**Background**

A car maker joins a turbocharger's outlet to the downpipe with two conical pipe ends drawn together. It needs a V-band clamp for this joint. The joint also needs a seal, and loose seals get dropped or forgotten on the line. Demand is 300,000 clamps a year.

**Goals**

- The clamp arrives as one item, seal included, and stays on the flared pipe by itself after a push of at most 60 N.
- One fitter closes it from one side, with one 13 mm deep socket set to 15 N m.
- Clamping force is at least twice the load that would part the joint, when fitted and after heat cycles. That load is 120 N m of bending with 1 bar of gas pressure.
- It comes off with hand tools after years on the road. A new clamp is fitted each time.
- Price below 2.50 euros.

**Constraints**

- Pipe ends, fixed: a flare of 1.5 mm sheet takes the tapered nose of a machined shoulder. Both rims are 86 mm across, and all cones lie at 40 degrees to the joint's plane. At the rims the joint is 9.0 ± 0.3 mm wide over the outer cones, seal included. The seal may be up to 0.3 mm thick and may use the cones from 74 mm diameter outward.
- Room, open or tight: 115 mm across, 130 mm from the back to the tip of the fastening, 17 mm along the pipe.
- Mass: at most 130 g.
- Flanges reach 750 °C. Road salt, water and vibration.

We make clamps and brackets for vehicles. We have presses, tube bending, welding, machining, heat treatment and assembly lines, and regular suppliers of castings, wire forms, strip, fasteners, springs, plating and mouldings.

## Design

**What the pipes ask for**

I start with the load that parts the joint. Bending of 120 N m on an 86 mm rim acts like 4 × 120 / 0.086 = 5.6 kN of axial pull. Gas at 1 bar over the same circle adds 0.6 kN. The clamp must hold twice the sum, 12.3 kN.

The pipes fix the flank angle at 40 degrees. With cone friction of 0.15, a band tension T gives an axial force of π × T × (cos 40 − 0.15 sin 40) / (sin 40 + 0.15 cos 40) = 2.8 T. I therefore need 4.4 kN in the bolt and aim for 6 kN, since heat and friction along the band will take some away. The verdicts show that they take more.

Open, the band has to pass over 86 mm rims. I give its edges a bore of 88 mm. At the rims' radius of 43 mm, the open V would be 14 mm wide if its flanks ran on that far. The joint is 9 mm wide there, so the V must shrink by (14 − 9) / (2 tan 40) = 3 mm in radius, or 6 mm across. Its edges then lie about 1.9 mm inside the rims.

**One hoop and one bolt**

Two stiff half-shells with two bolts would close easily, but the fitter would tighten twice and the price would carry a second set of fasteners. V segments welded to a flat strap flex well, but add pieces and welds. I choose one strip, pressed to a V and curled to a hoop with an ear at each end.

Closing such a hoop strains it past yield. The V is 8 mm deep radially, so its outer fibres see about 4 × (1/45 − 1/48) = 0.56%, where 500 MPa strip yields at 0.25%. The band takes a set, which I accept because each clamp is fitted once.

The strip is 304 stainless, 1.5 mm thick, cold rolled to 500 MPa. Its section is 29 mm², so 7.3 kN gives 250 MPa, and about 290 MPa where a notch for the seal narrows it. The hoop weighs 29 mm² × 269 mm × 0.0079 g/mm³ = 62 g. Strip of 2 mm would add 21 g there alone and bring a clamp of just under 120 g past the 130 g limit.

Flat ears would fold. A flat strip 14 mm wide has a section modulus of 5.3 mm³. Dished 5.5 mm deep with a turned rim, it has about 20. The rims run back into the flanks as gussets.

The ears lean about 10 degrees as the band closes, so the rim has a ridge 3 mm inward of the bolt's axis, and slopes away beyond it. Bolt head and washer rock on that ridge and stay square to the bolt. The 9 mm hole allows for the lean: over 3 mm of wall and collar, an 8 mm bolt needs 8.65 mm at 10 degrees. At 15 degrees, under full load, it just touches.

The ridge bends the bolt: 6 kN × 3 mm = 18 N m. An M6 core would see 1,690 MPa from bending alone. An M8 core sees 680 MPa, plus 180 in tension, against 900 for class 10.9. M8 it is, with nothing to spare: at 7.3 kN the sum passes 1,000 MPa, and the thread yields a little. The 9.2 kN called for below would make it about 1,300, so a thicker bolt or a ridge nearer its axis must be worked out before release.

The fitter has one socket, so the bolt must hold itself. Its head is a flat D with a fork that stands astride the band's crest. The head's corners reach 11 mm from the bolt's axis, while the crest is about 9 mm away when open and nearer when tight, so it turns only a little before it stops. The washer has the same outline. The nut has a round sleeve toward the ear, which sets its hexagon back where the socket clears the crest. A plain thread would hold by friction alone, and if vibration worked it loose, hot gas would escape and could start a fire. So the sleeve is squeezed from three sides, 5 to 8 mm from its face, and its thread grips the bolt. The bolt already reaches 9 mm into the nut on delivery, so the nut can't spin off on the way either.

The bolt's length follows from the open clamp: 48 mm over the ears' rims, 3 mm of washer and 9 mm inside the nut make 60 mm.

**Closing the gap in the V**

The V is interrupted between the ears, and more than 10 mm of that gap remains when the joint is tight. I carry the V across with a bridge of 0.8 mm strip. Both band ends step outward so that its inner face lies flush with theirs. It is staked at the head end. The nut end slides over it, so the stepped length there is longer. The bolt passes 1.2 mm outside the bridge's crest, which settles its axis at 56.5 mm from the pipe's centre.

**A seal that comes with the clamp**

A split seal could shrink with the band, but would leak at its split. I use a closed cone of 0.2 mm stainless spring strip, 301, with a step of about 0.3 mm pressed in it. The pipes flatten the step into two lines of contact.

Eighteen tabs rise from its rim and hook over the upper edge of band and bridge. As the band shrinks, the tabs bend inward and the edge slides under the hooks. Sixteen of them carry a small claw that ends just behind the flare's rim. The flare pushes the claws aside and they spring back, so the clamp hangs on the pipe. One plain tab sits in the band's notch and stops the ring from turning more than about 4 degrees.

**Making 300,000 a year**

Band, bridge and ring come from coil in press tools, which spreads the tool cost thinly. That asks for one thickness in each piece, and for bend radii of at least one thickness in the band and about four in the spring strip, three at the tabs' knees. The bridge covers only 70 degrees, so it lifts off its punch.

The bolt is cold headed with a rolled thread, then its fork and side nicks are cut. The nut is cold formed and tapped, then its sleeve is squeezed until the thread takes 1 to 3 N m to turn. The washer is blanked from C45 and hardened. A heat-resisting alloy bolt would suit the exhaust better, but the price decides for 42CrMo4 with zinc flake on bolt and nut. Whether they bear the heat isn't shown: the bolt's temperature has to be measured, and above about 300 °C the coat, at least, must change. I leave the coat without lubricant, for a friction of 0.2 to 0.25. Without the nut's lock, 15 N m would give 15,000 / (0.2 + 9.3 × friction) = 5.9 to 7.3 kN. Where the lock takes 3 N m, as little as 12,000 / (0.2 + 9.3 × 0.25) = 4.75 kN is left, above the 4.4 kN I need with even tension but short of the 6 kN I aim for. A lock worn smooth takes almost nothing, so the parts must still bear 7.3 kN.

Assembly starts with the open band. The bridge goes in from inside and is staked. The ring is lowered in with its key tab at the notch, and the hooks are folded over, loose enough to slide. Then come the bolt through both ears, the washer with its fork toward the band, and the nut.

**Against the brief**

The higher bolt load, the pockets for the tabs and the seal's heat-resisting strip, all called for below, are not yet in the model that follows, and it can't be released without them.

- One item, seal included: met.
- Push of at most 60 N: to be tested; I estimate 40 N.
- One 13 mm deep socket at 15 N m, from one side: met. The nut runs about 21 turns, and 21 mm of bolt then stands out of it, so the socket must be deep.
- Twice the parting load: missed at the band's back, and still to be tested all round, cold and after heat cycles. With even tension round the band, the lowest bolt load gives 13.3 kN against 12.3. But friction along the cones can leave only about half the tension at the band's back (e^(−0.15 π / sin 40) = 0.48), so bending that opens the joint there meets only 6.4 to 9.8 kN, less than twice its load. Cold-rolled strip and ordinary bolt steel also lose tension when hot. The bolt must pull at least 12.3 / (2.8 × 0.48) = 9.2 kN, plus what heat takes, so at 15 N m, part of which the locking nut takes up, its coat needs a friction well below 0.15. Bolt, ears and band have to be worked out anew for that, which may cost mass and price.
- Removal with hand tools: to be tested. Because of its set the band opens only part of the way, and needs a tap or a lever.
- Joint width of 9.0 ± 0.3 mm: to be tested. On a narrow joint at the highest tension I expect only about 1.5 mm between the collars. Above about 9.4 mm the lower edge may land on the shoulder's rim.
- Seal up to 0.3 mm thick, on the cones from 74 mm: met between the pipes, with 0.2 mm flattened and a 77 mm bore, but missed at the tabs. Each puts another 0.2 mm between flare and band, 0.4 mm in all, and the flank bears on them first. It needs coined pockets for the tabs, which aren't in the model yet.
- Room: met. Open, it is 104 × 115.7 × 14.9 mm, with a corner of the nut pointing outward. Tight, the bolt's tip is 49 mm from the middle, inside the 57.5 mm allowed.
- Mass: met, just under 120 g.
- Flanges at 750 °C, road salt, water and vibration: missed by the seal's strip at 750 °C, and otherwise to be tested. At that heat the ring's cold-rolled 301 loses its spring, so the seal first needs a heat-resisting strip, such as a nickel alloy. If the nut works loose, hot gas escapes and can start a fire, so its squeezed thread must still grip after heat, salt and vibration. The torque that it takes up over 21 dry turns has to be measured too, since the bolt load allows for 3 N m at most.
- Price: not costed. The choices that serve it are coil-fed pressings, a single bolt and plain alloy steel.

The weak spot is the ears and the bolt. The ears take a set at the fitting torque, and I estimate that the bolt's thread starts to yield in bending at 5.3 to 6 kN, a little earlier than the plain sum gives. An oiled thread, or a torque of 25 N m, would close the collars on each other, and from then on the joint gets no tighter. Until bolt and ears are changed, the torque and the dry coat therefore have to be kept.

design.py (build123d, millimetres) builds the pieces and their assembly, and ends with product, the parts list, where each made piece names the folder of its shop programs. Its other words: bodies: what moves as one, the first standing still; joins: how the copies of a body hold; joints: a tree, each at 0 in the pose drawn; flexible: thin and springy; couples: gears, screws, belts and cables; followers: pushed along until they touch; order: each copy with the way it comes from, and how far; show: about six seconds of the product at work; set: formed after fitting; comes_out: pulls right out; flexes: a piece that bends as the hinge; pushed: stays until it is moved on; bends: pressed aside as the other moves; part_of: the larger machine; limbs: a latch, tab or flap that bends as part of its piece; yearly: how many are made in a year; spec: the ratings, loads, sizes and flows of such a product.

FILE: design.py
"""Exhaust V-band clamp with a bridge and a captive seal ring, open as delivered."""
from math import cos, radians, sin, tan

from build123d import *


# The car's pipe ends: a flare of 1.5 sheet on the seal and a machined shoulder under it, 9 wide over both cones at this radius
FLANGE_R = 43

# Band. Angles run about the pipe's axis from +X, and the gap faces -Y.
WALL = 1.5
STRIP_TEMPER = "1.4301+CP500 to EN 10088-2"  # cold rolled, proof stress 500 MPa at least
CREST_R = 52
HALF_WIDTH = 7.25
FLANK = 40  # half angle of the V
BEND_R = 1.5
STEP_HEAD, STEP_NUT, STEP_ARC = -34, 199, 4  # both ends step out, to take the bridge
NOTCH_AT, NOTCH_W, NOTCH_DEPTH, NOTCH_R = 55, 9.5, 1.5, 1
STAKE_AT, STAKE_D, STAKE_DEPTH = -54, 3.5, 0.7  # each edge is sheared half through, into a notch of the bridge
RELIEF_W, RELIEF_DEPTH = 2, 0.4  # coined under the upper edge of both ends, which thus pass over the hooks on the bridge

BOLT_Y = -56.5
EAR_X = 18.5  # their faces, each side of the middle
EAR_R, EAR_DEPTH = 7, 5.5
SLOPE = 15  # inward of the bolt, face and rim slope by that lean
RIDGE_AT = 3  # where the rim's slope begins: head and washer rock on this ridge and stay square to the bolt
GUSSET_AT, GUSSET = 10, 25  # past the fork, both rims turn back by this angle and run into the flanks
COLLAR_D, COLLAR_H, COLLAR_EDGE, EAR_HOLE = 10.5, 1.5, 0.4, 9

# Bridge
BRIDGE_WALL, BRIDGE_PLAY = 0.8, 0.05  # V lies in V and finds its own seat
BRIDGE_FROM, BRIDGE_ARC = -119, 70

# Seal ring. CONE is its lower face from the bore outward, as (radius, height); the step in it is the sealing bead
FOIL, FOIL_R = 0.2, 0.8  # hard strip bends round four times its thickness
RIM_R, RIM_TOP = 43.5, 3.4  # the seal lies so high in the band that both pipes' cones stand within the mouth of the V
CONE = [(38.5, 5.6), (40, 4.5), (41, 3.3), (RIM_R, 1.2)]
TAB_W, PLAIN_W, TAB_PITCH, BRIDGE_TAB_PITCH = 3.8, 3, 15.5, 16.5
FRAME_D, FRAME_DROP = 5.4, 1.5  # a tab bulges round its claw, so far under the claw's root
BAND_TABS = [first + k * TAB_PITCH for first, count in ((-24, 5), (150, 4)) for k in range(count)] + [74.5, 117]
STEP_TABS = [-45, 211]
BRIDGE_TABS = [-90 + k * BRIDGE_TAB_PITCH for k in (-1, 0, 1)]
PLAIN_TAB = 131
HOOK, LONG_HOOK, HOOK_GAP, HOOK_PLAY = 2.5, 5.5, 1.7, 0.05  # the hooks are folded over the edge itself
LEG_L, KNEE, BRIDGE_KNEE = 0.6, 1.4, 0.7  # a tab's upright foot, and how far its knee reaches under the flank
KEY_L, KEY_KNEE, KEY_Z = 3, 5.5, 7  # the tab that lies in the notch and keeps the ring from turning
CLAW_W, CLAW_TIP_W, CLAW_SLIT = 2.2, 1.4, 0.25
CLAW_TIP = Vector(FLANGE_R - 0.2, 4.6)  # all claws end here, just behind the flare

# Bolt, washer and nut: thread ISO 261 M8 x 1.25, hexagon ISO 272, 13 across flats
THREAD_D, PITCH = 8, 1.25
BOLT_L, TIP = 60, 0.8
NECK_L, RUN_OUT = 10, 1.5
NECK_FILLET = 1.2  # it lies in the ear's dish
HEAD_T, WASHER_T = 3, 3
NICK_AT, NICK_R, NICK_DEPTH = 4, 3, 0.5
WASHER_HOLE, WASHER_EDGE = 8.4, 0.4
FORK_R, FORK_L, FORK_CORNER = 7, 9, 1
FORK_ROOT, FORK_NOTCH_R = 6.5, 4
NUT_L, SLEEVE_D, NUT_CHAMFER = 14, 11.5, 0.5
LOCK_AT, LOCK_L, LOCK_DEPTH = 6.5, 3, 0.4  # the sleeve is squeezed here from three sides, so that its thread grips the bolt
HEX_AF, HEX_CORNERS, HEX_L = 13, 14.4, 5.5
TRAVEL = 30  # without pipes, until the collars all but meet
SNUG, TIGHT = 23, 26  # the V meets the pipes' cones, 6 smaller across; at full torque, with the collars about 5 apart

SIN, COS = sin(radians(FLANK)), cos(radians(FLANK))
UP_FLANK, OFF_FLANK = Vector(COS, -SIN), Vector(SIN, COS)  # along and square to the upper flank
APEX_R = CREST_R - WALL - BEND_R + BEND_R / SIN  # where the inner flanks would meet
EDGE_Z = HALF_WIDTH - WALL * COS
EDGE_R = APEX_R - EDGE_Z * COS / SIN
STEP = (BRIDGE_WALL + BRIDGE_PLAY) / SIN  # so the bridge's V is flush with the band's
KEY_R = EDGE_R + NOTCH_DEPTH - FOIL_R / 2
SEAT_X, EAR_L = EAR_X + EAR_DEPTH, 3 * EAR_R
NICK_X = FORK_R - NICK_DEPTH + NICK_R
THREAD_L = BOLT_L - NECK_L - RUN_OUT
EAR_FACE = Plane((EAR_X, BOLT_Y, 0), x_dir=(0, 1, 0), z_dir=(1, 0, 0))
LEG = [(RIM_R, RIM_TOP), (RIM_R, RIM_TOP + LEG_L)]


def radial(angle, out=0):
    """The plane through the pipe's axis at that angle: x is the radius, y the height."""
    return Plane(Rot(0, 0, angle) * Pos(out, 0, 0) * Plane.XZ.location)


def vee(off=0, past=0):
    """The corners of the V: so far off its inner face, and drawn on past its edges."""
    x, z, _ = Vector(EDGE_R, EDGE_Z) + OFF_FLANK * off - UP_FLANK * past
    return [(x, -z), (APEX_R + off / SIN, 0), (x, z)]


def sheet_section(points, radius, wall, side):
    """Bent sheet in section: a line with round corners, thickened to one side."""
    with BuildSketch() as section:
        with BuildLine():
            FilletPolyline(points, radius=radius)
            offset(amount=wall, side=side)
        make_face()
    return section.face()


def filled(points, radius, bore=CREST_R / 2):
    """The section between a bore and a line with a round crest."""
    with BuildSketch() as section:
        Polygon(*points, (bore, points[-1][1]), (bore, points[0][1]), align=None)
        fillet(section.vertices().group_by(Axis.X)[-1].sort_by(Axis.Y)[-1], radius)
    return section.face()


def hoop(section):
    """The section swept round the pipe, with a step outward before each ear."""
    with BuildPart() as swept:
        revolve(radial(STEP_HEAD) * section, Axis.Z, STEP_NUT - STEP_HEAD)
        revolve(radial(STEP_NUT + STEP_ARC, STEP) * section, Axis.Z, 360 + STEP_HEAD - STEP_NUT - 2 * STEP_ARC)
        for at, arc in ((STEP_HEAD, -STEP_ARC), (STEP_NUT, STEP_ARC)):
            loft([radial(at) * section, radial(at + arc, STEP) * section])
    return swept.part


def stake_planes():
    """On both edges, on the inside of the stepped flanks, facing out; y runs up the flank."""
    plane = radial(STAKE_AT, STEP)
    return [Plane(plane.from_local_coords((EDGE_R, side * EDGE_Z)), x_dir=plane.z_dir * side, z_dir=plane.x_dir * SIN + plane.y_dir * side * COS) for side in (-1, 1)]


def kinked(x, at, to):
    """A line in plan, from beyond the ear's tip inward: square to the bolt, then sloping. At and to count from the bolt's axis."""
    return [(x, BOLT_Y - 2 * EAR_R), (x, BOLT_Y + at), (x - (to - at) * tan(radians(SLOPE)), BOLT_Y + to)]


def dish(inset):
    """All that lies behind the head ear's outer skin, or so far inside it: a round tip, and a channel that slopes in to the band."""
    with BuildSketch(Plane.XZ.offset(-BOLT_Y)) as section:
        with Locations((EAR_X + inset, 0)):
            RectangleRounded(EAR_X, 2 * (EAR_R - inset), BEND_R + WALL - inset, align=(Align.MIN, Align.CENTER))
    with BuildPart() as part:
        extrude(section.sketch, EAR_L, dir=Vector(0, 1).rotate(Axis.Z, SLOPE))
        revolve(section.sketch.face().split(Plane.XY), Axis(EAR_FACE.origin, EAR_FACE.z_dir), 180)
    return part.part


def ear():
    """The ear at the bolt's head: a dish with a turned rim and a drawn collar."""
    *rim, root = kinked(SEAT_X, RIDGE_AT, GUSSET_AT)
    toe = Vector(root) + Vector(0, EAR_L).rotate(Axis.Z, -GUSSET)
    outer, inner = dish(0), dish(WALL)
    with BuildPart() as part:
        add(outer)
        with BuildSketch(EAR_FACE.offset(WALL)):
            Circle(COLLAR_D / 2)
        extrude(amount=-COLLAR_H - WALL)
        fillet(part.edges().filter_by(lambda edge: edge.is_closed).sort_by(Axis.X)[0], COLLAR_EDGE)
        add(inner, mode=Mode.SUBTRACT)
        with BuildSketch() as plan:
            Polygon(*rim, root, toe, (0, toe.Y), (0, rim[0][1]), align=None)
            fillet(plan.vertices().sort_by_distance(root)[0], FORK_CORNER)
        extrude(amount=HALF_WIDTH, both=True, mode=Mode.INTERSECT)
        with Locations(EAR_FACE):
            Hole(EAR_HOLE / 2)
    return part.part


def make_band():
    right, (lower, _, upper) = ear(), vee(2 * WALL)
    with BuildPart() as band:
        add(hoop(filled(vee(WALL, WALL), BEND_R + WALL, CONE[0][0])))
        with BuildSketch():
            side = kinked(EAR_X + WALL, 0, EAR_L)
            Polygon(*side, *[(-x, y) for x, y in side[::-1]], align=None)
        extrude(amount=CREST_R, both=True, mode=Mode.SUBTRACT)  # the gap
        add([right, right.mirror(Plane.YZ)])
        add(hoop(filled([lower, *vee(), upper], BEND_R)), mode=Mode.SUBTRACT)  # the trough
        with BuildSketch(radial(-180 - STAKE_AT, STEP)):
            with Locations((EDGE_R, EDGE_Z)):
                Rectangle(2 * RELIEF_W, 2 * RELIEF_DEPTH, rotation=-FLANK)
        revolve(axis=Axis.Z, revolution_arc=180 + 2 * STAKE_AT, mode=Mode.SUBTRACT)
        with BuildSketch(Rot(0, 0, NOTCH_AT)):
            with Locations((EDGE_R, 0)):
                RectangleRounded(2 * NOTCH_DEPTH, NOTCH_W, NOTCH_R)
        extrude(amount=CREST_R, both=True, mode=Mode.SUBTRACT)
        for plane in stake_planes():
            with Locations(plane.offset(WALL)):
                Cylinder(STAKE_D / 2, 2 * STAKE_DEPTH, mode=Mode.SUBTRACT)
            with Locations(plane):
                Cylinder(STAKE_D / 2, 2 * STAKE_DEPTH, 180, align=(Align.CENTER, Align.MIN, Align.CENTER))
    return band.part


def make_bridge():
    with BuildPart() as bridge:
        revolve(radial(BRIDGE_FROM) * sheet_section(vee(), BEND_R, BRIDGE_WALL, Side.RIGHT), Axis.Z, BRIDGE_ARC)
        with BuildSketch(Rot(0, 0, STAKE_AT)):
            with Locations((EDGE_R, 0)):
                RectangleRounded(2 * (STEP + BRIDGE_PLAY) + STAKE_D * COS, STAKE_D, NOTCH_R)
        extrude(amount=HALF_WIDTH, both=True, mode=Mode.SUBTRACT)  # a notch in each edge, for the stakes
    return bridge.part


def hook_line(out, wall, knee, hook):
    """A tab's outer face: up from the rim to a knee under the flank, round its edge and back over it."""
    over = Vector(EDGE_R + out, EDGE_Z) + OFF_FLANK * (wall + HOOK_PLAY)
    under = over - OFF_FLANK * HOOK_GAP
    return [*LEG, under + UP_FLANK * knee, under - UP_FLANK * FOIL_R, over - UP_FLANK * FOIL_R, over + UP_FLANK * hook]


# Each kind of tab: its places, its width, its line, and whether it has a claw
TABS = [
    (BAND_TABS, TAB_W, hook_line(0, WALL, KNEE, HOOK), True),
    (STEP_TABS, TAB_W, hook_line(STEP, WALL, KNEE, HOOK), True),
    (BRIDGE_TABS, TAB_W, hook_line(0, BRIDGE_WALL, BRIDGE_KNEE, HOOK), True),
    ([PLAIN_TAB], PLAIN_W, hook_line(0, WALL, KNEE, LONG_HOOK), False),
    ([NOTCH_AT], PLAIN_W, [*LEG, (KEY_R, KEY_KNEE), (KEY_R, KEY_Z), (KEY_R + KEY_L, KEY_Z)], False),
]


def claw_root(line):
    """In the middle of a hook's fold."""
    return (line[3] + line[4] - UP_FLANK * FOIL) / 2


def claw_outline(length, slit=0):
    root, tip = CLAW_W / 2 + slit, CLAW_TIP_W / 2 + slit
    return [(0, -root), (length + slit, -tip), (length + slit, tip), (0, root)]


def tab(width, line, clawed):
    with BuildPart() as part:
        Box(2 * CREST_R, width, 4 * HALF_WIDTH)
        if clawed:  # the frame, and the window that the claw is cut from
            root, knee = claw_root(line), Plane.YZ.offset(line[2].X)
            with BuildSketch(knee):
                with Locations((0, root.Y - FRAME_DROP)):
                    Circle(FRAME_D / 2)
            extrude(amount=-CREST_R)
            with BuildSketch(knee):
                Polygon(*[(y, root.Y - x) for x, y in claw_outline(root.Y - CLAW_TIP.Y, CLAW_SLIT)], align=None)
            extrude(amount=-CREST_R, mode=Mode.SUBTRACT)
        revolve(radial(-TAB_PITCH / 2) * sheet_section(line, FOIL_R, FOIL, Side.LEFT), Axis.Z, TAB_PITCH, mode=Mode.INTERSECT)
        if clawed:  # the claw hangs inward: its slope leads the flare in, and it springs back behind it
            way = CLAW_TIP - root
            with BuildSketch(Plane((root.X, 0, root.Y), x_dir=(way.X, 0, way.Y), z_dir=(-way.Y, 0, way.X))):
                Polygon(*claw_outline(way.length), align=None)
            extrude(amount=FOIL / 2, both=True)
    return part.part


def make_seal_ring():
    tabs = [(angles, tab(*kind)) for angles, *kind in TABS]
    with BuildPart() as ring:
        revolve(radial(0) * sheet_section([*CONE, LEG[0]], FOIL_R + FOIL, FOIL, Side.LEFT), Axis.Z)
        for angles, one in tabs:
            with Locations([Rot(0, 0, angle) for angle in angles]):
                add(one)
    return ring.part


def fork(notched=True):
    """The outline of the bolt's head and of the washer: it stands astride the band's crest, and can't turn."""
    with BuildSketch() as outline:
        Circle(FORK_R)
        Rectangle(2 * FORK_R, FORK_L, align=(Align.CENTER, Align.MIN))
        fillet(outline.vertices().group_by(Axis.Y)[-1], FORK_CORNER)
        if notched:
            with Locations((0, FORK_ROOT + FORK_NOTCH_R)):
                Circle(FORK_NOTCH_R, mode=Mode.SUBTRACT)
    return outline.face()


def make_bolt():
    r = THREAD_D / 2
    with BuildPart() as bolt:
        with BuildSketch(Plane.XZ):
            Polygon((0, 0), (0, -BOLT_L), (r - TIP, -BOLT_L), (r, TIP - BOLT_L), (r, 0), align=None)
        revolve(axis=Axis.Z)
        extrude(fork(), HEAD_T, dir=(0, 0, 1))
        with Locations((-NICK_X, NICK_AT), (NICK_X, NICK_AT)):
            Hole(NICK_R)
        fillet(bolt.edges().filter_by(lambda edge: edge.is_closed).sort_by(Axis.Z)[-1], NECK_FILLET)
    return bolt.part


def make_washer():
    with BuildPart() as washer:
        extrude(fork(), WASHER_T, dir=(0, 0, 1))
        fillet(washer.faces().sort_by(Axis.Z)[-1].edges(), WASHER_EDGE)  # the die's roll
        Hole(WASHER_HOLE / 2)
    return washer.part


NUT_OUTSIDE = [(SLEEVE_D / 2, 0), (SLEEVE_D / 2, NUT_L - HEX_L), (HEX_AF / 2, NUT_L - HEX_L),
               (HEX_CORNERS / 2, NUT_L - HEX_L + NUT_CHAMFER), (HEX_CORNERS / 2, NUT_L - NUT_CHAMFER), (HEX_AF / 2, NUT_L)]


def make_nut():
    r, c = THREAD_D / 2, NUT_CHAMFER
    with BuildPart() as nut:
        with BuildSketch(Plane.XZ):
            Polygon(*NUT_OUTSIDE, (r + c, NUT_L), (r, NUT_L - c), (r, c), (r + c, 0), align=None)
        revolve(axis=Axis.Z)
        with BuildSketch():
            RegularPolygon(HEX_AF / 2, 6, major_radius=False)
        extrude(amount=NUT_L, mode=Mode.INTERSECT)
        with Locations([Rot(0, 0, angle) * Pos(SLEEVE_D / 2, 0, LOCK_AT) for angle in (0, 120, 240)]):
            Box(2 * LOCK_DEPTH, SLEEVE_D, LOCK_L, mode=Mode.SUBTRACT)
    return nut.part


if __name__ == "__main__":
    assembly = Compound(children=[
        Location((0, 0, HALF_WIDTH)) * make_band(),  # Band-1
        Location((0, 0, HALF_WIDTH)) * make_bridge(),  # Bridge-1
        Location((0, 0, HALF_WIDTH)) * make_seal_ring(),  # Seal ring-1
        Location((SEAT_X, BOLT_Y, HALF_WIDTH), (0, 90, 0)) * make_bolt(),  # Bolt-1
        Location((-SEAT_X, BOLT_Y, HALF_WIDTH), (0, -90, 0)) * make_washer(),  # Saddle washer-1
        Location((-SEAT_X - WASHER_T, BOLT_Y, HALF_WIDTH), (0, -90, 0)) * make_nut(),  # Sleeve nut-1
    ])

TURN = 360 / PITCH  # of the nut, for each mm
RUN_OFF = BOLT_L - 2 * SEAT_X - WASHER_T  # backed off so far, the nut leaves the bolt
BACK_X, BACK_Y, BACK_TURN = 12, 49, 8.5
FAR = 2 * CREST_R
STAKE = stake_planes()[0].origin

product = {
    "name": "Exhaust V-band clamp",
    "yearly": 300000,
    "part_of": "car exhaust",
    "pieces": {
        # Band and bridge are ordered in STRIP_TEMPER.
        "Band": {"folder": "band", "material": "stainless steel 304", "finish": "stainless steel", "set": True},
        "Bridge": {"folder": "bridge", "material": "stainless steel 304", "finish": "stainless steel", "flexible": True},
        "Seal ring": {"folder": "seal_ring", "material": "stainless spring steel 301", "finish": "stainless steel", "flexible": True, "set": True},
        "Bolt": {"folder": "bolt", "material": "alloy steel 42CrMo4", "finish": "zinc flake steel",
                 "threads": [{"male": True, "d": THREAD_D, "pitch": PITCH, "from": [0, 0, -BOLT_L], "to": [0, 0, THREAD_L - BOLT_L]}]},
        "Saddle washer": {"folder": "saddle_washer", "material": "steel C45", "finish": "zinc flake steel"},
        "Sleeve nut": {"folder": "sleeve_nut", "material": "alloy steel 42CrMo4", "finish": "zinc flake steel",
                       "threads": [{"male": False, "d": THREAD_D, "pitch": PITCH, "from": [0, 0, 0], "to": [0, 0, NUT_L]}]},
    },
    "bodies": {"frame": ["Band-1", "Seal ring-1"], "bridge": ["Bridge-1"], "bolt": ["Bolt-1"], "washer": ["Saddle washer-1"], "nut": ["Sleeve nut-1"]},
    "limbs": [
        {"name": "nut side", "of": "Band-1", "box": [[-FAR, -FAR, -FAR], [-BACK_X, FAR, FAR]], "at": [-BACK_X, BACK_Y, 0], "axis": [0, 0, 1], "range": [0, BACK_TURN]},
        {"name": "head side", "of": "Band-1", "box": [[BACK_X, -FAR, -FAR], [FAR, FAR, FAR]], "at": [BACK_X, BACK_Y, 0], "axis": [0, 0, -1], "range": [0, BACK_TURN]},
    ],
    # The band's head side holds the bridge, whose other end slides in the nut side.
    "joins": [["head side", "Bridge-1", "stake"]],
    "joints": [
        # The bolt has no guide on the band's back: it rides in the ears, and turns a little before its fork meets the crest
        {"name": "pull", "type": "slide", "on": "frame", "moves": "bolt", "at": [SEAT_X, BOLT_Y, HALF_WIDTH], "axis": [-1, 0, 0], "range": [-RUN_OFF / 2, TRAVEL / 2]},
        # The car's flanges end the stroke. The nut's squeezed thread locks it on the bolt.
        {"name": "tighten", "type": "screw", "on": "bolt", "moves": "nut", "at": [-SEAT_X, BOLT_Y, HALF_WIDTH], "axis": [1, 0, 0], "pitch": PITCH,
         "range": [-RUN_OFF * TURN, TRAVEL * TURN], "comes_out": True},
        # The washer rides on the bolt and stays flat on the nut, while the ear rocks under it.
        {"name": "washer", "type": "slide", "on": "frame", "moves": "washer", "at": [-SEAT_X, BOLT_Y, HALF_WIDTH], "axis": [1, 0, 0],
         "range": [-RUN_OFF / 2, TRAVEL / 2], "comes_out": True},
        {"name": "tuck", "type": "hinge", "on": "head side", "moves": "bridge", "at": [STAKE.X, STAKE.Y, HALF_WIDTH], "axis": [0, 0, -1], "range": [0, 22], "flexes": "Bridge-1"},
    ],
    # Both ears close alike, so the bolt moves by half of the nut's travel along it.
    "couples": [{"follows": "pull", "drive": "tighten", "ratio": 1 / TURN / 2, "between": ["Bolt-1", "Sleeve nut-1"]}],
    "followers": [
        {"joint": "washer", "between": ["Saddle washer-1", "Sleeve nut-1"], "pushed": True},
        {"joint": "nut side", "between": ["nut side", "Saddle washer-1"], "toward": -1},
        {"joint": "head side", "between": ["head side", "Bolt-1"], "toward": -1},
        {"joint": "tuck", "between": ["Bridge-1", "nut side"], "toward": -1},
    ],
    # The ring keeps its size; its tabs fold inward with the band's edge and stay so
    "bends": [["Seal ring-1", "Band-1"], ["Seal ring-1", "Bridge-1"]],
    "order": [
        {"put": ["Band-1"]},
        {"put": ["Bridge-1"], "from": [0, 1, 0], "travel": 30},
        {"put": ["Seal ring-1"], "from": [0, 0, 1], "travel": 20},
        {"put": ["Bolt-1"], "from": [1, 0, 0], "travel": 90},
        {"put": ["Saddle washer-1"], "from": [-1, 0, 0], "travel": 20},
        {"put": ["Sleeve nut-1"], "from": [-1, 0, 0], "travel": 15},
    ],
    # Run down, then torqued. The band keeps a set, and the clamp is fitted only once.
    "show": [{"move": {"tighten": SNUG * TURN}, "seconds": 4}, {"move": {"tighten": TIGHT * TURN}, "seconds": 2}],
    # With the coat's friction of 0.2 to 0.25 and up to 3 N m taken by the nut's lock, the fitting torque gives 4.75 to 7.3 kN in the bolt.
    "spec": {"size": [104, 115, 15], "grams": 110, "use": "vehicle, outdoor, wet",
             "loads": [{"joint": "tighten", "newton_metres": 15}]},
}
